**Hand-over after site visit: magnetic door lock**

The customer fits access control in offices and clinics. They need a surface-mounted magnetic door lock: a magnet under the frame head and a separate armature on the door. Power holds the door shut; cutting it must free the door. They expect 50,000 a year.

**Holding**
- They want 180 kgf (1,765 N) of straight pull at 12 V. They will accept a 300 lb (1,335 N) label if it holds at the lowest supply and highest temperature.
- The magnet's structure and armature must take 1,765 N without permanent set.
- The door must lock when pushed to, with no closer leaning on it, and come free by itself when power is cut.

**Supply and surroundings**
- 12 V DC ±5%, on day and night, never above 0.5 A.
- Indoors, −10 to +55 °C.
- Two leads, connected either way round and hidden once fitted.
- Small relay contacts switch it. Protect them from the switch-off spike without delaying release.

**Room and mass**
- The finished frame trim leaves a bay 175 mm long, 42 mm high and 28 mm deep, adjustment included.
- The door rail has room for an armature 155 × 38 × 12 mm.
- Whole lock: 1.2 kg at most.

**Fitting**
- Frame: No. 8 (4.2 mm) screws, countersunk or pan head.
- Door: the customer's kit has one M8 countersunk bolt with a 90° head, a rubber washer that lets the armature tilt, and two 5 mm guide pins 110 mm apart.
- One fitter works overhead. The body must have no loose fixings, and must shift at least 1.5 mm toward or away from the door before final fixing.

**Maker**
A door-hardware firm. It has no stamping presses, and final assembly is bench work by hand, so nothing should need shimming or matching.

The designer's answer:

**What the brief comes down to**

The pull is horizontal, from the door, while the lock hangs from a face above it. So 1,765 N both shears the mountings and tips the body. The magnet must work at 11.4 V with a hot coil, while current peaks at 12.6 V and −10 °C. Release needs its own force, because iron keeps some magnetism.

**1. Three poles in one row**

An E-shaped core has a middle pole and two outer poles of half its width. Flux divides in the armature, so each return path carries half. A two-pole U of equal pole area would need a yoke of 9.6 mm instead of 4.8 mm. Its coil still needs room on both sides of a leg, and its depth would fall from 13 to 8.2 mm.

The poles are 8, 4 and 4 mm wide and 105 mm long: 1,680 mm², less about 180 mm² lost under two armature bores. At 1.6 T the pull is B²A/2μ₀ = 1.6² × 0.0015 / (2 × 4π × 10⁻⁷), about 1,530 N. Reaching 1,765 N at that flux and pole width needs poles about 15 mm longer. With the core centred, so that both mountings share the pull, the body would grow to 185 mm and miss the 175 mm bay. Poles 2.2 mm wider in all, with the same slots and leg shoulders, would make the lock 42.4 mm high, over the 42 mm limit. That leaves the 300 lb label, which the customer takes only if 1,335 N holds at 11.4 V and 55 °C.

**2. A solid core**

Direct current needs no laminations, and the maker has no press to stamp them. One bar also gives solid legs for fixing threads and poles that can be ground to one plane. Below the short tips the middle leg widens to 9 mm and the outer legs to 5.5 mm, so that only the tips approach saturation. Core and armature are C10C steel, annealed after cutting. Both carry 8 µm of zinc, kept thin because it lies in the magnetic gap.

**3. The coil**

The slots hold 432 turns of 0.27 mm wire, in 12 layers of 36. The wire is 108 m long, so R = 1.72 × 10⁻⁵ × 108,200 / 0.0573 = 32.5 Ω. That gives 0.37 A, 4.4 W and 160 ampere-turns at 12 V.

A 39 V varistor sits across the terminals. A diode would make the leads polar and slow the release.

**4. Carrying the pull into the frame**

- **Core to housing:** four M2.5 screws and a bead of epoxy. Even without the glue, each screw carries 1,765 / 4 = 441 N, or 130 MPa on 3.39 mm².
- **Housing:** its back presses forward on two end blocks. Between core screws and mounting bolts it bends as a beam: 883 N × 49.5 mm gives about 150 MPa at the wall edges beside the core screws, ignoring the core's stiffness. 6063-T6 yields at 170 MPa or more.
- **Blocks to plate:** two M4 bolts, 13.5 mm from the front. The body tips about the plate's front edge, so each bolt sees 1,765 × 17.05 / 13 / 2 = 1,160 N of tension, about 130 MPa, besides 883 N of shear.

Housing, blocks and plate are aluminium. In steel they would add about 270 g and take the lock past 1.2 kg.

**5. A separate mounting plate**

Screwing the body straight to the frame leaves room for screws only in the ends beyond the magnet, and the fitter would have to hold the body overhead while adjusting it. A 6 mm plate goes up first, on its own. Its two slots give 2 mm of shift either way, and four countersunk screws then fix it. The outer two sit 7.5 mm from the M4 bolts and take most of the load: 1,765 × 23.05 / 13 / 2, about 1,560 N each if the inner two take none.

The M4 bolts stay captive in the end blocks. The fitter offers up the body and turns them with a 3 mm key through 4.8 mm holes, too small for the 7 mm heads to pass. The leads leave through the plate and stay hidden.

**6. Touching only on ground iron**

The poles stand 1.5 mm proud of the housing and 0.3 mm proud of the potting ribs. The armature is 140 × 34 × 10 mm, so it overlaps the poles by 17.5 mm at each end and 3 mm at each side. The door bolt's head sits about 2 mm below its face. Under 1,765 N the armature bends to about 70 MPa at the bolt hole, under half the yield of annealed mild steel.

**7. Letting go**

A sprung stainless pin in the armature stands 0.5 mm proud. Closing presses it flush. The spring rate is Gd⁴/8D³n = 70,000 / (8 × 5.2³ × 2.5), about 25 N/mm, so the force rises from 10 to 22 N. Residual pull at the pin is estimated at 8 N.

A stiffer spring would release harder but could hold the door off. With the pin out, the hot magnet at 11.4 V is estimated to pull only 15 N on a square armature.

**Making 50,000 a year**

- **Housing and end blocks:** extruded, sawn, drilled and anodised; the blocks are also tapped. Each needs one constant section.
- **Mounting plate:** sawn from extruded flat; slots, holes and threads in one set-up; anodised.
- **Core:** sawn bar, grooved with a side cutter, tapped, annealed, ground and plated. It needs open grooves and blind threads.
- **Armature:** sawn flat bar, machined from both sides, annealed, ground and plated.
- **Bobbin:** PBT-GF30, moulded with two slides; 0.6° of draft in its slot.
- **Terminals and pin:** cold headed, the terminals in brass and the pin in stainless.
- **Spring:** coiled from 1 mm stainless wire.
- **Potting:** bakelite cured round the magnet in a shut mould, which closes on the core's sides and poles.
- **Bought:** wire, tape, varistor, leads, grommet, screws, M4 bolts, clip and sticker.

**Assembly**

1. Wind and tape the coil. Press in the terminals only then, since they stand in the wire's path.
2. Solder on the coil ends, varistor and leads.
3. Push the bobbin over the core's middle leg and pot the magnet.
4. Drop the M4 bolts into the end blocks.
5. Fit the grommet and lay epoxy on the housing's back. Thread the leads, bring magnet, blocks and housing together with the M4 bolts drawn in, and fit six screws.
6. Keep the bolts drawn in, lay on the plate and tighten them.
7. Put spring and pin into the armature from its face, press them down and slide in the clip from the edge.
8. Test current, insulation and pull; apply the sticker.

**Check against the brief**

- **180 kgf wanted:** missed. Estimate 1,550 N cold and 1,490 N warm.
- **1,335 N at worst supply and heat:** to be tested. Estimate 1,390 N, a thin margin. Another 0.01 mm of gap may cost 6 to 10%, leaving 1,310 N or less, so annealing, grinding and plating all need control, with limits for flatness and zinc thickness set before release.
- **Structure at 1,765 N:** met by calculation; the housing is the closest, at 150 against 170 MPa.
- **Locks without a closer:** to be tested; 15 N against 10 N is the tightest balance here. At 25 N/mm, 0.2 mm of spring length uses it up, so limits for spring and bore must be worked out first.
- **Frees itself:** to be tested; 22 N against about 8 N.
- **Current:** met. At 12.6 V and −10 °C the coil is 28.7 Ω and draws 0.44 A of the 0.5 A allowed.
- **Continuous duty, −10 to +55 °C:** to be tested, with coil temperature measured at 55 °C.
- **Leads:** met; no polarity, hidden exit. Their sheaths must be tried against the potting's cure heat.
- **Spike protection:** to be tested with the customer's relays; the varistor clamps the spike with no diode delay.
- **Bay:** met. 170 × 40.2 mm over the sticker; 22 mm deep, or 26 mm with full adjustment, in 175 × 42 × 28 mm.
- **Armature room:** met; 140 × 34 × 10.5 mm with the pin out, in 155 × 38 × 12 mm.
- **Mass:** met; iron 730 g, aluminium 145 g, copper 56 g and the rest about 40 g make 970 g, under 1.2 kg.
- **Frame and door fixings:** met in size, with No. 8 holes and slots, a 90° M8 seat and 5 mm guide holes 110 mm apart. The frame's grip on the outer screws, at 1,560 N each, isn't shown; the customer must be asked for its material and thickness.
- **Captive fixings and 1.5 mm shift:** met, with 2 mm each way.
- **No presses:** met. The price is more machining on the core than a stamped stack would need; not costed.
- **No matching:** not shown. The housing has 0.05 mm of play a side on core and blocks, and its outer wall must spring to large ones; tolerances for all three have to be worked out.

design.py (build123d, millimetres) builds the pieces and their assembly, and ends with product, the parts list, where each made piece names the folder of its shop programs. Its other words: bodies: what moves as one, the first standing still; joins: how the copies of a body hold; joints: a tree, each at 0 in the pose drawn; loose: taken away before the rest moves; flexible: thin and springy; stops: copies that meet at the end of a range; followers: pushed along until they touch; springs: their two ends; cables: drawn only; order: each copy with the way it comes from, and how far; show: about six seconds of the product at work; stands: false if it is held, hung or bolted down; mounted: what a wall, door or bench holds; in_place: wound, tied or threaded where it sits; carries: the load of its use; yearly: how many are made in a year; spec: the ratings, loads, sizes and flows of such a product; turn: leaves its place by turning; aside: pushed off its place meanwhile.

FILE: design.py
"""Surface-mounted electromagnetic door lock, 180 kg class, 12 V DC, with its armature."""
from math import pi, radians, tan

from build123d import *


# The pieces of the body have their origin in the middle of the housing's open front; +y goes into it.

# Housing and end blocks
LENGTH, DEPTH, WALL, EDGE_R = 170, 20.5, 1.5, 0.5
BLOCK_L, FILL_H = 16, 31                            # end blocks and magnet fill the channel's height
PLAY, POT_PLAY = 0.05, 0.4                          # a side in the channel; at the ends and back of the potting
INNER_H, INNER_D = FILL_H + 2 * PLAY, DEPTH - WALL
HEIGHT = INNER_H + 2 * WALL
RELIEF, RELIEF_Y, RELIEF_RAMP = 0.3, 13, 1          # at the outer wall's root, so that it springs to a full-size block or core
BLOCK_X = (LENGTH - BLOCK_L) / 2

# Seats for DIN 965 M2.5x5 countersunk screws; the sticker seals one of them
SCREW_D, SCREW_PITCH, SCREW_L, SCREW_HEAD, SCREW_HEAD_H = 2.5, 0.45, 5, 4.7, 1.5
SCREW_CLEAR, SCREW_SINK = 2.9, 5.6
THREAD_MOUTH = 3                                    # chamfered, to clear the cone of the head
CROSS_L, CROSS_W, CROSS_DEPTH = 3, 0.7, 1.6         # PH1 recess
END_X, END_SCREW_Y, CORE_SCREW_X, MID_Y = 80, 6, 30.5, DEPTH / 2
END_XS, CORE_SCREW_XS = (-END_X, END_X), (-CORE_SCREW_X, CORE_SCREW_X)
END_TAP_DEPTH, END_DRILL_DEPTH = 5, 6.5
CORE_TAP_DEPTH, CORE_DRILL_DEPTH = 4.2, 4.9         # blind, so that no resin gets in
STICKER_L, STICKER_W, STICKER_T, STICKER_X = 13, 10.5, 0.1, 32.5

# Captive ISO 4762 M4x25 mounting bolts, turned through the key holes
BOLT_Y, KEY_HOLE = 13.5, 4.8
BOLT_D, BOLT_PITCH, BOLT_L, BOLT_HEAD, BOLT_KEY = 4, 0.7, 25, 7, 3
BOLT_CLEAR, BOLT_BORE, BOLT_BORE_DEPTH = 4.8, 7.5, 13.2                 # lets the bolt draw right in

# Mounting plate, for 4.2 mm (No. 8) frame screws: countersunk in the holes, pan heads in the slots
PLATE_T = 6
FRAME_HOLE, FRAME_SINK, FRAME_XS = 4.5, 9.4, (-72.5, -16, 16, 72.5)
SLOT_X, SLOT_TRAVEL, SLOT_W, RECESS_W, RECESS_DEPTH = 40, 4, 5, 9, 3.5
OPENING_W, OPENING_RUN = 13, 7                                          # of the opening for the leads

# Core: the middle pole is as wide as the outer two together. Legs and yoke are wider than the poles,
# so that only the short tips saturate. It seats on the channel's back, and its sides lie against the walls.
POLE_L, MIDDLE_POLE, OUTER_POLE, POLE_GAP, POLE_PROUD = 105, 8, 4, 6, 1.5
MIDDLE_LEG, YOKE, SHOULDER_Y = 9, 4.8, 1.2          # the legs widen under the potting
OUTER_LEG_Z = MIDDLE_POLE / 2 + POLE_GAP            # the inner face of an outer leg
WINDOW, WINDOW_FLOOR = OUTER_LEG_Z - MIDDLE_LEG / 2, INNER_D - YOKE

# Bobbin and coil
BOBBIN_WALL, BOBBIN_FRONT, DRAFT = 0.9, SHOULDER_Y, 0.6
BOBBIN_PLAY, BOBBIN_END_PLAY = 0.2, 0.3                                 # at the milled sides and sawn ends of the leg
TUBE_L, TUBE_W, TUBE_CROWN = POLE_L + 2.8, MIDDLE_LEG + 2.3, 0.3
FLANGE_L, FLANGE_W, FLANGE_R = POLE_L + 11.5, 19.4, 4
LUG_END, LUG_W, LUG_T, GATE_STUB = 67, 7, 2, 0.4
START_SLOT, START_SLOT_Z = 1, -4.5                                      # leads the start of the wire out
# The wire is 0.3 over its enamel: 12 layers of 36 take 3.6 x 10.8 of the 3.9 x 11 channel
COIL_BUILD, WRAP_T, WIRE_D, TURNS = 3.9, 0.1, 0.27, 432
BOBBIN_H = WINDOW_FLOOR - BOBBIN_FRONT
LUG_Y = WINDOW_FLOOR - BOBBIN_WALL
COIL_Y = (BOBBIN_FRONT + WINDOW_FLOOR) / 2
COIL_W = BOBBIN_H - 2 * BOBBIN_WALL - FLANGE_W * tan(radians(DRAFT))

# Terminals, knurled where they sit in the lug, with the varistor across them
TERMINAL_D, TERMINAL_GRIP, TERMINAL_L = 1.2, 0.01, 11
TERMINAL_HEAD, TERMINAL_HEAD_T = 2, 0.5
TERMINAL_X, TERMINAL_PITCH = 63, 5
VARISTOR_D, VARISTOR_T, VARISTOR_Y, VARISTOR_RISE = 7, 3.5, 5.5, 10
VARISTOR_LEG, VARISTOR_FOOT, VARISTOR_FOOT_Z = 0.6, 3, 0.87             # each foot laps its terminal
TERMINAL_XS = (TERMINAL_X - TERMINAL_PITCH / 2, TERMINAL_X + TERMINAL_PITCH / 2)
TERMINAL_PLACES = [Location((x, LUG_Y + LUG_T + TERMINAL_HEAD_T, 0), (90, 0, 0)) for x in TERMINAL_XS]
VARISTOR_PLACE = Location((TERMINAL_X, VARISTOR_Y, 0))

# Leads, which leave through a grommet 8 x 5 for a 1.5 mm panel
LEAD_D = 2.4
GROMMET_HOLE, GROMMET_BORE, GROMMET_D, GROMMET_LIP = 8, 5, 12, 1.8
GROMMET_X, GROMMET_ROOM, GROMMET_ROOM_H = 61, 14, 2.8
LEAD_PITCH, LEAD_ROOM_X, LEAD_ROOM_Y, LEAD_ROOM_H = 2.5, 59.5, 7, 10
LEAD_XS = (TERMINAL_X - LEAD_PITCH / 2, TERMINAL_X + LEAD_PITCH / 2)
LEAD_EXIT_Z = LEAD_ROOM_H - FILL_H / 2

# Potting, with a rib round each pole
POT_L, POT_D = LENGTH - 2 * (BLOCK_L + POT_PLAY), INNER_D - POT_PLAY
RIB_L, RIB_H, RIB_LAND, RIB_SLOPE = 116, 1.2, 0.4, 40

# Armature: the seat for a DIN 7991 M8 bolt, and holes for two ISO 8752 5 mm guide pins
ARM_L, ARM_W, ARM_T, ARM_EDGE = 140, 34, 10, 0.6
ARM_HOLE, ARM_RECESS, ARM_RECESS_DEPTH = 8.5, 16.5, 2
GUIDE_D, GUIDE_DEPTH, GUIDE_X = 5, 6, 55

# Kick-off pin, with the groove for a DIN 6799 3.2 clip
KICK_X, KICK_BORE, KICK_HEAD, KICK_HEAD_R, KICK_PROUD = -36, 8.5, 8.2, 0.3, 0.5
KICK_BORE_DEPTH, KICK_HEAD_T, STEM_HOLE, STEM_D = 1.4, 1.2, 4.2, 4
GROOVE_D, GROOVE_W, STEM_END, CLIP_D, CLIP_T = 3.2, 0.65, 0.8, 7, 0.6
CLIP_SLOT, CLIP_SLOT_DEPTH, CLIP_GAP = 10, 2, 2.7                       # open to one edge for the applicator
SPRING_BORE, SPRING_BORE_DEPTH = 6.6, 7
# The spring gives 22 N flush, against about 8 N of residual pull at the pin. Out, it gives 10 N, where at 11.4 V and 55 C
# the magnet still pulls 15 N on a square armature and 36 N on one that has tipped onto the poles.
SPRING_WIRE, SPRING_D, SPRING_COILS, SPRING_FREE = 1, 6.2, 2.5, 6.7
KICK_Z = CLIP_SLOT_DEPTH - GROOVE_W - STEM_END                          # pressed flush, the stem stays inside the armature
KICK_L = ARM_T + KICK_PROUD - KICK_Z
KICK_TRAVEL = KICK_BORE_DEPTH + KICK_PROUD - KICK_HEAD_T                # the head bottoms 0.2 below flush
SPRING_Z = ARM_T - SPRING_BORE_DEPTH
SPRING_L = SPRING_BORE_DEPTH + KICK_PROUD - KICK_HEAD_T

PLATE_Z = LEAD_D
BODY_Z = PLATE_Z + PLATE_T + HEIGHT / 2
ARM_X, ARM_Y = -3, -42

VOLTS, HOLD_N, COPPER_OHMS = 12, 1765, 1.72e-5
WIRE_L = TURNS * (2 * (TUBE_L + TUBE_W) + pi * COIL_BUILD)
WATTS = round(VOLTS**2 / (COPPER_OHMS * WIRE_L / (pi * WIRE_D**2 / 4)), 1)

BOTTOM = (Align.CENTER, Align.CENTER, Align.MIN)
FROM_EDGE = (Align.MIN, Align.CENTER)


def depth_plane(y):
    """A plane parallel to the poles, y into the body; it extrudes toward the front."""
    return Plane.XZ.offset(-y)


def core_screw_places(height):
    # Two on the outer side, one of them under the sticker, and two on the mounting side
    return [Location((x, MID_Y, z), (turn, 0, 0)) for z, turn in ((height / 2, 0), (-height / 2, 180)) for x in CORE_SCREW_XS]


END_SCREW_PLACES = [Location((x, END_SCREW_Y, HEIGHT / 2)) for x in END_XS]


def channel_section():
    with BuildSketch() as section:
        Rectangle(DEPTH, HEIGHT, align=FROM_EDGE)
        Rectangle(INNER_D, INNER_H, align=FROM_EDGE, mode=Mode.SUBTRACT)
        z = INNER_H / 2
        Polygon((INNER_D, z), (INNER_D, z + RELIEF), (RELIEF_Y + RELIEF_RAMP, z + RELIEF), (RELIEF_Y, z), align=None, mode=Mode.SUBTRACT)
        fillet(section.vertices(), EDGE_R)
    return section.sketch


def make_housing():
    with BuildPart() as housing:
        extrude(Plane.YZ * channel_section(), amount=LENGTH / 2, both=True)
        with Locations(*END_SCREW_PLACES, *core_screw_places(HEIGHT)):
            CounterSinkHole(SCREW_CLEAR / 2, SCREW_SINK / 2, WALL, counter_sink_angle=90)
        with Locations(*[(x, BOLT_Y, HEIGHT / 2) for x in END_XS]):
            Hole(KEY_HOLE / 2, WALL)
        with Locations(*[(x, BOLT_Y, -INNER_H / 2) for x in END_XS]):
            Hole(BOLT_CLEAR / 2, WALL)
        with Locations((GROMMET_X, MID_Y, -INNER_H / 2)):
            Hole(GROMMET_HOLE / 2, WALL)
    return housing.part


def block_section():
    with BuildSketch() as section:
        RectangleRounded(INNER_D, FILL_H, EDGE_R, align=FROM_EDGE)
    return section.sketch


def end_block(side):
    x = side * (END_X - BLOCK_X)
    with BuildPart() as block:
        extrude(Plane.YZ * block_section(), amount=BLOCK_L / 2, both=True)
        with Locations((x, BOLT_Y, FILL_H / 2)):
            CounterBoreHole(BOLT_CLEAR / 2, BOLT_BORE / 2, BOLT_BORE_DEPTH)
        with Locations((x, END_SCREW_Y, FILL_H / 2)):
            Hole((SCREW_D - SCREW_PITCH) / 2, END_DRILL_DEPTH)
            CounterSinkHole(SCREW_D / 2, THREAD_MOUTH / 2, END_TAP_DEPTH, counter_sink_angle=90)
    return block.part


def make_left_end_block():
    return end_block(-1)


def make_right_end_block():
    return end_block(1)


def plate_section():
    with BuildSketch() as section:
        RectangleRounded(DEPTH, PLATE_T, EDGE_R, align=Align.MIN)
    return section.sketch


def make_mounting_plate():
    with BuildPart() as plate:
        extrude(Plane.YZ * plate_section(), amount=LENGTH / 2, both=True)
        with Locations(*[(x, BOLT_Y, PLATE_T) for x in END_XS]):
            Hole(BOLT_D / 2)
        with Locations(*[(x, BOLT_Y, PLATE_T) for x in FRAME_XS]):
            CounterSinkHole(FRAME_HOLE / 2, FRAME_SINK / 2, counter_sink_angle=90)
        with BuildSketch():
            with Locations((GROMMET_X - OPENING_RUN / 2, MID_Y)):
                SlotCenterToCenter(OPENING_RUN, OPENING_W)
        extrude(amount=PLATE_T, mode=Mode.SUBTRACT)
        for width, depth in (SLOT_W, PLATE_T), (RECESS_W, RECESS_DEPTH):
            with BuildSketch(Plane.XY.offset(PLATE_T)):
                with Locations((-SLOT_X, MID_Y), (SLOT_X, MID_Y)):
                    SlotCenterToCenter(SLOT_TRAVEL, width, rotation=90)
            extrude(amount=-depth, mode=Mode.SUBTRACT)
    return plate.part


def core_bar():
    with BuildPart() as bar:
        with BuildSketch(Plane.YZ) as section:
            with Locations((SHOULDER_Y, 0)):
                Rectangle(INNER_D - SHOULDER_Y, FILL_H, align=FROM_EDGE)
            fillet(section.vertices().group_by(Axis.X)[-1], EDGE_R)
            with Locations((-POLE_PROUD, 0)):
                Rectangle(POLE_PROUD + SHOULDER_Y, 2 * (OUTER_LEG_Z + OUTER_POLE), align=FROM_EDGE)
                for width, depth in (POLE_GAP, POLE_PROUD + SHOULDER_Y), (WINDOW, POLE_PROUD + WINDOW_FLOOR):
                    with GridLocations(0, 2 * OUTER_LEG_Z - width, 1, 2):
                        Rectangle(depth, width, align=FROM_EDGE, mode=Mode.SUBTRACT)
        extrude(amount=POLE_L / 2, both=True)
    return bar.part


def make_core():
    with BuildPart() as core:
        add(core_bar())
        with Locations(*core_screw_places(FILL_H)):
            Hole((SCREW_D - SCREW_PITCH) / 2, CORE_DRILL_DEPTH)
            CounterSinkHole(SCREW_D / 2, THREAD_MOUTH / 2, CORE_TAP_DEPTH, counter_sink_angle=90)
    return core.part


def tube_section(grow=0):
    """The outside of the bobbin's tube, crowned at its ends for the wire."""
    x, z = TUBE_L / 2, TUBE_W / 2
    with BuildSketch() as section:
        with BuildLine():
            for side in -1, 1:
                Line((-side * x, side * z), (side * x, side * z))
                SagittaArc((side * x, side * z), (side * x, -side * z), TUBE_CROWN)
        make_face()
        fillet(section.vertices(), BOBBIN_WALL)
        if grow:
            offset(amount=grow)
    return section.sketch


def bobbin_outside():
    """The room that the wound bobbin takes, with the lug for the terminals."""
    with BuildPart() as outside:
        with BuildSketch(depth_plane(WINDOW_FLOOR)):
            RectangleRounded(FLANGE_L, FLANGE_W, FLANGE_R)
        extrude(amount=BOBBIN_H)
        with BuildSketch(depth_plane(LUG_Y)):
            with Locations((TUBE_L / 2, 0)):
                RectangleRounded(LUG_END - TUBE_L / 2, LUG_W, LUG_T / 2, align=FROM_EDGE)
        extrude(amount=-LUG_T)
    return outside.part


def make_bobbin():
    narrow, wide, z = COIL_W / 2, BOBBIN_H / 2 - BOBBIN_WALL, FLANGE_W / 2
    with BuildPart() as bobbin:
        add(bobbin_outside())
        with BuildSketch(Plane.YZ):     # the winding channel opens toward the edges of the flanges
            with Locations((COIL_Y, 0)):
                Polygon((narrow, 0), (wide, z), (-wide, z), (-narrow, 0), (-wide, -z), (wide, -z), align=None)
        extrude(amount=FLANGE_L / 2, both=True, mode=Mode.SUBTRACT)
        with BuildSketch(depth_plane(WINDOW_FLOOR)):
            with Locations((TUBE_L / 2 + TUBE_CROWN, START_SLOT_Z)):
                Rectangle(2 * COIL_BUILD, START_SLOT, align=FROM_EDGE)
        extrude(amount=BOBBIN_H / 2, mode=Mode.SUBTRACT)
        extrude(depth_plane(COIL_Y) * tube_section(), amount=BOBBIN_H / 2, both=True)
        with BuildSketch(depth_plane(BOBBIN_FRONT)):
            Rectangle(POLE_L + 2 * BOBBIN_END_PLAY, MIDDLE_LEG + 2 * BOBBIN_PLAY)
        extrude(amount=-BOBBIN_H, taper=-DRAFT, mode=Mode.SUBTRACT)
        with BuildSketch(depth_plane(LUG_Y)):
            with Locations(*[(x, 0) for x in TERMINAL_XS]):
                Circle((TERMINAL_D - TERMINAL_GRIP) / 2)
        extrude(amount=-LUG_T, mode=Mode.SUBTRACT)
    return bobbin.part


def winding(inside, outside):
    # The turns of wire, or of tape, as one plain ring
    with BuildPart() as ring:
        with BuildSketch(depth_plane(COIL_Y)):
            add(tube_section(outside))
            add(tube_section(inside), mode=Mode.SUBTRACT)
        extrude(amount=COIL_W / 2, both=True)
    return ring.part


def make_coil():
    return winding(0, COIL_BUILD)


def make_coil_wrap():
    return winding(COIL_BUILD, COIL_BUILD + WRAP_T)


def make_terminal():
    with BuildPart() as terminal:
        Cylinder(TERMINAL_D / 2, TERMINAL_L, align=BOTTOM)
        Cylinder(TERMINAL_HEAD / 2, TERMINAL_HEAD_T, align=BOTTOM)
        chamfer(terminal.edges().sort_by(Axis.Z)[-1], TERMINAL_D / 4)
    return terminal.part


def make_varistor():
    with BuildPart() as varistor:
        with Locations((0, 0, VARISTOR_RISE)):
            Cylinder(VARISTOR_D / 2, VARISTOR_T, rotation=(90, 0, 0))
        with BuildSketch(Plane.XY.offset(VARISTOR_RISE)):
            with GridLocations(TERMINAL_PITCH, 0, 2, 1):
                Circle(VARISTOR_LEG / 2)
        extrude(amount=VARISTOR_FOOT_Z - VARISTOR_RISE)
        with BuildSketch(depth_plane(-VARISTOR_LEG)):
            with Locations((-TERMINAL_PITCH / 2, VARISTOR_FOOT_Z), (TERMINAL_PITCH / 2, VARISTOR_FOOT_Z)):
                Circle(VARISTOR_LEG / 2)
        extrude(amount=-VARISTOR_FOOT)
    return varistor.part


def wound_core():
    """All that stands in the potting mould: core, wound bobbin, terminals, varistor and leads."""
    with BuildPart() as unit:
        add([core_bar(), bobbin_outside()])
        with Locations((0, COIL_Y, 0)):
            Box(POLE_L, BOBBIN_H, 2 * OUTER_LEG_Z)
        with Locations((LUG_END, LUG_Y + LUG_T / 2, 0)):        # the bobbin's gate leaves a stub on the lug
            Box(2 * GATE_STUB, LUG_T, LUG_W)
        add([place * make_terminal() for place in TERMINAL_PLACES])
        add(VARISTOR_PLACE * make_varistor())
        for start, end in zip(TERMINAL_XS, LEAD_XS):
            for x, z in (start, 0), (end, LEAD_EXIT_Z):
                with BuildSketch(Plane(origin=(x, MID_Y, z))):
                    Circle(LEAD_D / 2)
            loft()
    return unit.part


def potting_outside():
    pitch = OUTER_LEG_Z + OUTER_POLE / 2
    with BuildPart() as pot:
        with BuildSketch():
            Rectangle(POT_L, 2 * POT_D)
        extrude(amount=FILL_H / 2, both=True, taper=DRAFT)
        split(bisect_by=Plane.XZ, keep=Keep.BOTTOM)
        fillet(pot.edges().filter_by(Axis.X).group_by(Axis.Y)[-2], EDGE_R)
        for z, width in (-pitch, OUTER_POLE), (0, MIDDLE_POLE), (pitch, OUTER_POLE):
            with BuildSketch(depth_plane(-RIB_H)):
                with Locations((0, z)):
                    RectangleRounded(RIB_L, width + 2 * RIB_LAND, EDGE_R)
            extrude(amount=-RIB_H, taper=-RIB_SLOPE)
        # Open to the back: room for the grommet's inner lip, and for the leads to bend as the magnet goes in
        with BuildSketch(Plane.XY.offset(-FILL_H / 2)):
            with Locations((GROMMET_X - GROMMET_ROOM / 2, MID_Y - GROMMET_ROOM / 2)):
                RectangleRounded(2 * GROMMET_ROOM, 2 * GROMMET_ROOM, GROMMET_ROOM / 2, align=Align.MIN)
        extrude(amount=GROMMET_ROOM_H, mode=Mode.SUBTRACT)
        with BuildSketch(Plane.XY.offset(LEAD_EXIT_Z)):
            with Locations((LEAD_ROOM_X, LEAD_ROOM_Y)):
                RectangleRounded(DEPTH, DEPTH, LEAD_D, align=Align.MIN)
        extrude(amount=-LEAD_ROOM_H, taper=-DRAFT, mode=Mode.SUBTRACT)
    return pot.part


def make_potting():
    with BuildPart() as potting:
        add(potting_outside())
        add(wound_core(), mode=Mode.SUBTRACT)
    return potting.part


def make_armature():
    with BuildPart() as armature:
        with BuildSketch() as outline:
            Rectangle(ARM_L, ARM_W)
            chamfer(outline.vertices(), ARM_EDGE)
        extrude(amount=ARM_T)
        chamfer(armature.edges().filter_by(Plane.XY), ARM_EDGE)
        with Locations((0, 0, ARM_T - ARM_RECESS_DEPTH)):
            CounterSinkHole(ARM_HOLE / 2, ARM_RECESS / 2, counter_sink_angle=90)
        with Locations((KICK_X, 0, ARM_T)):
            CounterBoreHole(STEM_HOLE / 2, SPRING_BORE / 2, SPRING_BORE_DEPTH)
            Hole(KICK_BORE / 2, KICK_BORE_DEPTH)
        with BuildSketch():
            with Locations((KICK_X, ARM_W / 2)):
                SlotCenterToCenter(ARM_W, CLIP_SLOT, rotation=90)
        extrude(amount=CLIP_SLOT_DEPTH, mode=Mode.SUBTRACT)
        with GridLocations(2 * GUIDE_X, 0, 2, 1):
            Hole(GUIDE_D / 2, GUIDE_DEPTH)
    return armature.part


def make_kick_off_pin():
    with BuildPart() as pin:
        Cylinder(STEM_D / 2, KICK_L, align=BOTTOM)
        with Locations((0, 0, KICK_L - KICK_HEAD_T)):
            Cylinder(KICK_HEAD / 2, KICK_HEAD_T, align=BOTTOM)
        rings = pin.edges().filter_by(GeomType.CIRCLE).group_by(Axis.Z)
        fillet([rings[-1][0], rings[1].sort_by(SortBy.RADIUS)[0]], KICK_HEAD_R)
        with BuildSketch(Plane.XY.offset(STEM_END)):
            Circle(STEM_D / 2)
            Circle(GROOVE_D / 2, mode=Mode.SUBTRACT)
        extrude(amount=GROOVE_W, mode=Mode.SUBTRACT)
    return pin.part


def make_kick_off_spring():
    # The room that the coils take at their fitted length
    with BuildPart() as spring:
        Cylinder(SPRING_D / 2, SPRING_L, align=BOTTOM)
        Hole(SPRING_D / 2 - SPRING_WIRE)
    return spring.part


def make_clip():
    # An E-clip, as a plain open ring
    with BuildPart() as clip:
        with BuildSketch():
            Circle(CLIP_D / 2)
            Circle(GROOVE_D / 2, mode=Mode.SUBTRACT)
            Rectangle(CLIP_D, CLIP_GAP, align=FROM_EDGE, mode=Mode.SUBTRACT)
        extrude(amount=CLIP_T)
    return clip.part


def make_screw():
    r, head = SCREW_D / 2, SCREW_HEAD / 2
    with BuildPart() as screw:
        with BuildSketch(Plane.XZ):
            Polygon((0, 0), (0, -SCREW_L), (r, -SCREW_L), (r, -SCREW_HEAD_H), (head, head - r - SCREW_HEAD_H), (head, 0), align=None)
        revolve(axis=Axis.Z)
        chamfer(screw.edges().sort_by(Axis.Z)[0], SCREW_PITCH / 2)
        for plane in Plane.XZ, Plane.YZ:
            with BuildSketch(plane):
                Polygon((-CROSS_L / 2, 0), (-CROSS_W / 2, -CROSS_DEPTH), (CROSS_W / 2, -CROSS_DEPTH), (CROSS_L / 2, 0), align=None)
            extrude(amount=CROSS_W / 2, both=True, mode=Mode.SUBTRACT)
    return screw.part

def make_mounting_bolt():
    with BuildPart() as bolt:
        Cylinder(BOLT_HEAD / 2, BOLT_D, align=BOTTOM)
        with BuildSketch():
            Circle(BOLT_D / 2)
        extrude(amount=-BOLT_L)
        chamfer(bolt.edges().sort_by(Axis.Z)[0], BOLT_PITCH / 2)
        with BuildSketch(Plane.XY.offset(BOLT_D)):
            RegularPolygon(BOLT_KEY / 2, 6, major_radius=False)
        extrude(amount=-BOLT_D / 2, mode=Mode.SUBTRACT)
    return bolt.part


def make_grommet():
    with BuildPart() as grommet:
        with Locations((0, 0, (WALL + GROMMET_LIP) / 2), (0, 0, -(WALL + GROMMET_LIP) / 2)):
            Cylinder(GROMMET_D / 2, GROMMET_LIP)
        fillet(grommet.edges().filter_by(GeomType.CIRCLE), EDGE_R)
        Cylinder(GROMMET_HOLE / 2, WALL)
        Hole(GROMMET_BORE / 2)
    return grommet.part


def make_sticker():
    with BuildPart() as sticker:
        with BuildSketch():
            Ellipse(STICKER_L / 2, STICKER_W / 2)
        extrude(amount=STICKER_T)
    return sticker.part


if __name__ == "__main__":
    body, arm = Location((0, 0, BODY_Z)), Location((ARM_X, ARM_Y, 0))
    terminal, screw, bolt = make_terminal(), make_screw(), make_mounting_bolt()
    seated = Location((0, 0, (SCREW_D - SCREW_SINK) / 2 + SCREW_HEAD_H))
    assembly = Compound(children=[
        body * make_housing(),  # Housing-1
        Location((0, 0, PLATE_Z)) * make_mounting_plate(),  # Mounting plate-1
        body * Location((-BLOCK_X, 0, 0)) * make_left_end_block(),  # Left end block-1
        body * Location((BLOCK_X, 0, 0)) * make_right_end_block(),  # Right end block-1
        body * make_core(),  # Core-1
        body * make_bobbin(),  # Bobbin-1
        body * make_coil(),  # Coil-1
        body * make_coil_wrap(),  # Coil wrap-1
        *[body * place * terminal for place in TERMINAL_PLACES],  # Terminal
        body * VARISTOR_PLACE * make_varistor(),  # Varistor-1
        body * make_potting(),  # Potting-1
        body * Location((GROMMET_X, MID_Y, (WALL - HEIGHT) / 2)) * make_grommet(),  # Grommet-1
        *[body * place * seated * screw for place in END_SCREW_PLACES + core_screw_places(HEIGHT)],  # Screw
        *[body * Location((x, BOLT_Y, FILL_H / 2 - BOLT_BORE_DEPTH)) * bolt for x in END_XS],  # Mounting bolt
        body * Location((STICKER_X, MID_Y, HEIGHT / 2)) * make_sticker(),  # Sticker-1
        arm * make_armature(),  # Armature-1
        arm * Location((KICK_X, 0, KICK_Z)) * make_kick_off_pin(),  # Kick-off pin-1
        arm * Location((KICK_X, 0, SPRING_Z)) * make_kick_off_spring(),  # Kick-off spring-1
        arm * Location((KICK_X, 0, CLIP_SLOT_DEPTH - CLIP_T), -90) * make_clip(),  # Clip-1
    ])

UP, DOWN, BACK, FRONT, LEFT = [0, 0, 1], [0, 0, -1], [0, 1, 0], [0, -1, 0], [-1, 0, 0]

STAND_Y, STAND_Z = ARM_Y + ARM_W / 2, BODY_Z - ARM_W / 2
SHUT = STAND_Z - STAND_Y - ARM_T - POLE_PROUD
KICK_AT = [ARM_X + KICK_X, ARM_Y]
BOLT_DRAWN_IN = [0, 0, PLATE_T + WALL]

LEAD_RUNS = [[(62, 6, 1, -1), (63.5, 1, -0.2, -1), (57, -5, -1, -0.6), (46.5, -9.5, -1, -0.25), (31, -10, -1, 0.05), (5.5, -4.5, -1, 0.35)],
             [(66, 7.5, 1, -0.8), (68, 1.5, -0.2, -1), (62, -7, -1, -0.8), (54, -11.5, -1, -0.25), (37, -12.5, -1, 0), (10, -12.5, -1, 0)]]
LEADS = [{"d": LEAD_D, "finish": "black plastic", "through": [
    ["magnet", [start, MID_Y, BODY_Z], [end - start, 0, LEAD_EXIT_Z]],
    ["magnet", [end, MID_Y, BODY_Z + LEAD_EXIT_Z], DOWN],
    *[["magnet", [end + GROMMET_X - TERMINAL_X, MID_Y, PLATE_Z + PLATE_T + z], DOWN] for z in (WALL + GROMMET_LIP, -GROMMET_LIP)],
    *[["magnet", [x, y, LEAD_D / 2], [dx, dy, 0]] for x, y, dx, dy in run]]} for start, end, run in zip(TERMINAL_XS, LEAD_XS, LEAD_RUNS)]
# The winding's finish goes to the near terminal, its start through the slot in the flange to the far one
TAIL_Y, SLOT_Y = COIL_Y + COIL_W / 2 - WIRE_D, LUG_Y + BOBBIN_WALL / 2
TAIL_RUNS = [[(TUBE_L / 2 + COIL_BUILD, TAIL_Y, 0), (TERMINAL_XS[0], TAIL_Y, 0)],
             [(TUBE_L / 2 + 2 * TUBE_CROWN, TAIL_Y, START_SLOT_Z), (FLANGE_L / 2 - COIL_BUILD / 2, SLOT_Y, START_SLOT_Z),
              (FLANGE_L / 2, SLOT_Y, START_SLOT_Z), (TERMINAL_XS[0], TAIL_Y, START_SLOT_Z), (TERMINAL_XS[1], TAIL_Y, 0)]]
COIL_TAILS = [{"d": WIRE_D, "finish": "copper", "through": [["magnet", [x, y, BODY_Z + z], [1, 0, 0]] for x, y, z in run]} for run in TAIL_RUNS]

ALUMINIUM = {"material": "aluminium 6063-T6", "finish": "anodised aluminium"}
product = {
    "name": "Electromagnetic door lock",
    "yearly": 50000,
    "pieces": {
        "Housing": {"folder": "housing", **ALUMINIUM},
        "Mounting plate": {"folder": "mounting_plate", **ALUMINIUM},
        "Left end block": {"folder": "left_end_block", **ALUMINIUM},
        "Right end block": {"folder": "right_end_block", **ALUMINIUM},
        "Core": {"folder": "core", "material": "cold-heading steel C10C", "finish": "zinc steel"},
        "Bobbin": {"folder": "bobbin", "material": "PBT-GF30", "finish": "white plastic"},
        "Terminal": {"folder": "terminal", "material": "brass C260", "finish": "tin"},
        "Potting": {"folder": "potting", "material": "bakelite", "finish": "black plastic"},
        "Armature": {"folder": "armature", "material": "cold-heading steel C10C", "finish": "zinc steel"},
        "Kick-off pin": {"folder": "kick_off_pin", "material": "stainless steel 304", "finish": "stainless steel"},
        "Kick-off spring": {"folder": "kick_off_spring", "material": "stainless steel 304", "finish": "stainless steel"},
        "Coil": {"bought": f"enamelled copper wire {WIRE_D} mm, wound on the bobbin: {TURNS} turns, {VOLTS} V {WATTS} W",
                 "material": "copper", "finish": "copper", "grams": 56},
        "Coil wrap": {"bought": "polyester insulating tape 11 mm", "material": "PET", "finish": "yellow plastic"},
        "Varistor": {"bought": "disc varistor 05D390K, 39 V, body 7 mm, legs 5 mm apart", "finish": "blue plastic", "grams": 0.5},
        "Grommet": {"bought": "rubber grommet for an 8 mm hole, 8 x 5, 1.5 mm panel", "material": "rubber", "finish": "black rubber",
                    "grams": 0.5, "flexible": True},
        "Screw": {"bought": "DIN 965 M2.5x5 A2-70 countersunk screw, cross recess, with thread lock",
                  "material": "stainless steel 304", "finish": "stainless steel",
                  "threads": [{"male": True, "d": SCREW_D, "pitch": SCREW_PITCH, "from": [0, 0, -SCREW_HEAD_H], "to": [0, 0, -SCREW_L]}]},
        "Mounting bolt": {"bought": "ISO4762 M4x25 8.8, with thread lock", "finish": "blackened steel"},
        "Clip": {"bought": "DIN6799 3.2"},
        "Sticker": {"bought": "self-adhesive foil label, oval", "material": "PET", "finish": "gold"},
    },
    "bodies": {"magnet": ["Housing-1"], "armature": ["Armature-1", "Kick-off spring-1"], "pin": ["Kick-off pin-1", "Clip-1"]},
    "joins": [
        ["Terminal-1", "Bobbin-1", "press"], ["Terminal-2", "Bobbin-1", "press"],
        ["Coil-1", "Bobbin-1", "linked"], ["Coil wrap-1", "Coil-1", "glue"],
        ["Varistor-1", "Terminal-1", "solder"], ["Varistor-1", "Terminal-2", "solder"],
        ["Potting-1", "Core-1", "overmould"], ["Potting-1", "Bobbin-1", "overmould"],
        ["Core-1", "Housing-1", "glue"],        # a bead of toughened epoxy on the channel's back shares the door's pull with the core screws
        ["Sticker-1", "Housing-1", "glue"],
    ],
    "joints": [
        # Nothing links armature and magnet: bolted to the door on a rubber washer, it swings in with the door
        {"name": "door", "type": "turn-slide", "on": "magnet", "moves": "armature", "at": [ARM_X, STAND_Y, STAND_Z], "axis": BACK,
         "about": LEFT, "range": {"slide": [0, SHUT], "turn": [0, 90]}, "loose": True},
        {"name": "kick", "type": "slide", "on": "armature", "moves": "pin", "at": [*KICK_AT, ARM_T], "axis": DOWN, "range": [0, KICK_TRAVEL]},
    ],
    "stops": [{"joint": "kick", "at": 0, "between": ["Clip-1", "Armature-1"]},
              {"joint": "kick", "at": KICK_TRAVEL, "between": ["Kick-off pin-1", "Armature-1"]}],
    "followers": [{"joint": "kick", "between": ["Kick-off pin-1", "Core-1"], "toward": -1}],
    "springs": [{"copy": "Kick-off spring-1", "from": ["armature", [*KICK_AT, SPRING_Z]], "to": ["pin", [*KICK_AT, SPRING_Z + SPRING_L]]}],
    "cables": LEADS + COIL_TAILS,
    "order": [
        {"group": "winding", "steps": [
            {"put": ["Bobbin-1"]},
            {"put": ["Coil-1"], "in_place": "wound"},
            {"put": ["Coil wrap-1"], "in_place": "wound"},
            {"put": ["Terminal-1", "Terminal-2"], "from": BACK, "travel": 15},      # only now: they stand across the wire's path
            {"put": ["Varistor-1"], "from": UP, "travel": 15}]},        # coil ends and leads are soldered on here too
        {"group": "ends", "steps": [
            {"put": ["Left end block-1", "Right end block-1"]},
            {"put": ["Mounting bolt-1", "Mounting bolt-2"], "from": UP, "travel": 45}]},
        {"group": "case", "steps": [
            {"put": ["Housing-1"]},
            {"put": ["Grommet-1"], "from": DOWN, "travel": 10}]},
        {"put": ["Core-1"]},
        {"put": ["@winding"], "from": FRONT, "travel": 20},
        {"put": ["Potting-1"], "in_place": "poured"},
        {"put": ["@ends"], "from": FRONT, "travel": 25},
        # The leads are threaded through the grommet first, and drawn after as the case goes on
        {"put": ["@case"], "from": BACK, "travel": 25, "aside": {"Mounting bolt-1": BOLT_DRAWN_IN, "Mounting bolt-2": BOLT_DRAWN_IN}},
        {"put": ["Screw-1", "Screw-2", "Screw-3", "Screw-4"], "from": UP, "travel": 10},
        {"put": ["Screw-5", "Screw-6"], "from": DOWN, "travel": 10},
        # The plate is laid on with both bolts drawn in; they are then tightened through the key holes
        {"put": ["Mounting plate-1"], "from": DOWN, "travel": 10},
        {"put": ["Sticker-1"], "from": UP, "travel": 10},
        {"group": "armature", "steps": [
            {"put": ["Armature-1"]},
            {"put": ["Kick-off spring-1"], "from": UP, "travel": 12},
            {"put": ["Kick-off pin-1"], "from": UP, "travel": 15},
            {"put": ["Clip-1"], "from": BACK, "travel": 25}]},
        {"put": ["@armature"], "from": FRONT, "travel": 20},
    ],
    "show": [
        {"move": {"door.turn": 90}, "seconds": 1.2},
        {"move": {"door.slide": SHUT - KICK_PROUD}, "seconds": 1},
        {"move": {"door.slide": SHUT}, "seconds": 0.3},                 # current on: the pin is pressed flush
        {"move": {"door.slide": SHUT}, "seconds": 1.2},                 # locked
        {"move": {"door.slide": SHUT - KICK_PROUD}, "seconds": 0.3},    # current off: the pin kicks the armature free
        {"move": {"door.slide": 0}, "seconds": 1},
        {"move": {"door.turn": 0}, "seconds": 1},
    ],
    "stands": False,
    # In use the frame holds the plate and the door the armature; their screws, bolt and pins are left out
    "mounted": ["Mounting plate-1", "Armature-1"],
    "carries": [{"on": ["Core-1"], "newtons": HOLD_N, "way": FRONT}],
    "spec": {"volts": VOLTS, "watts": WATTS, "celsius": [-10, 55], "grams": 1000},
}
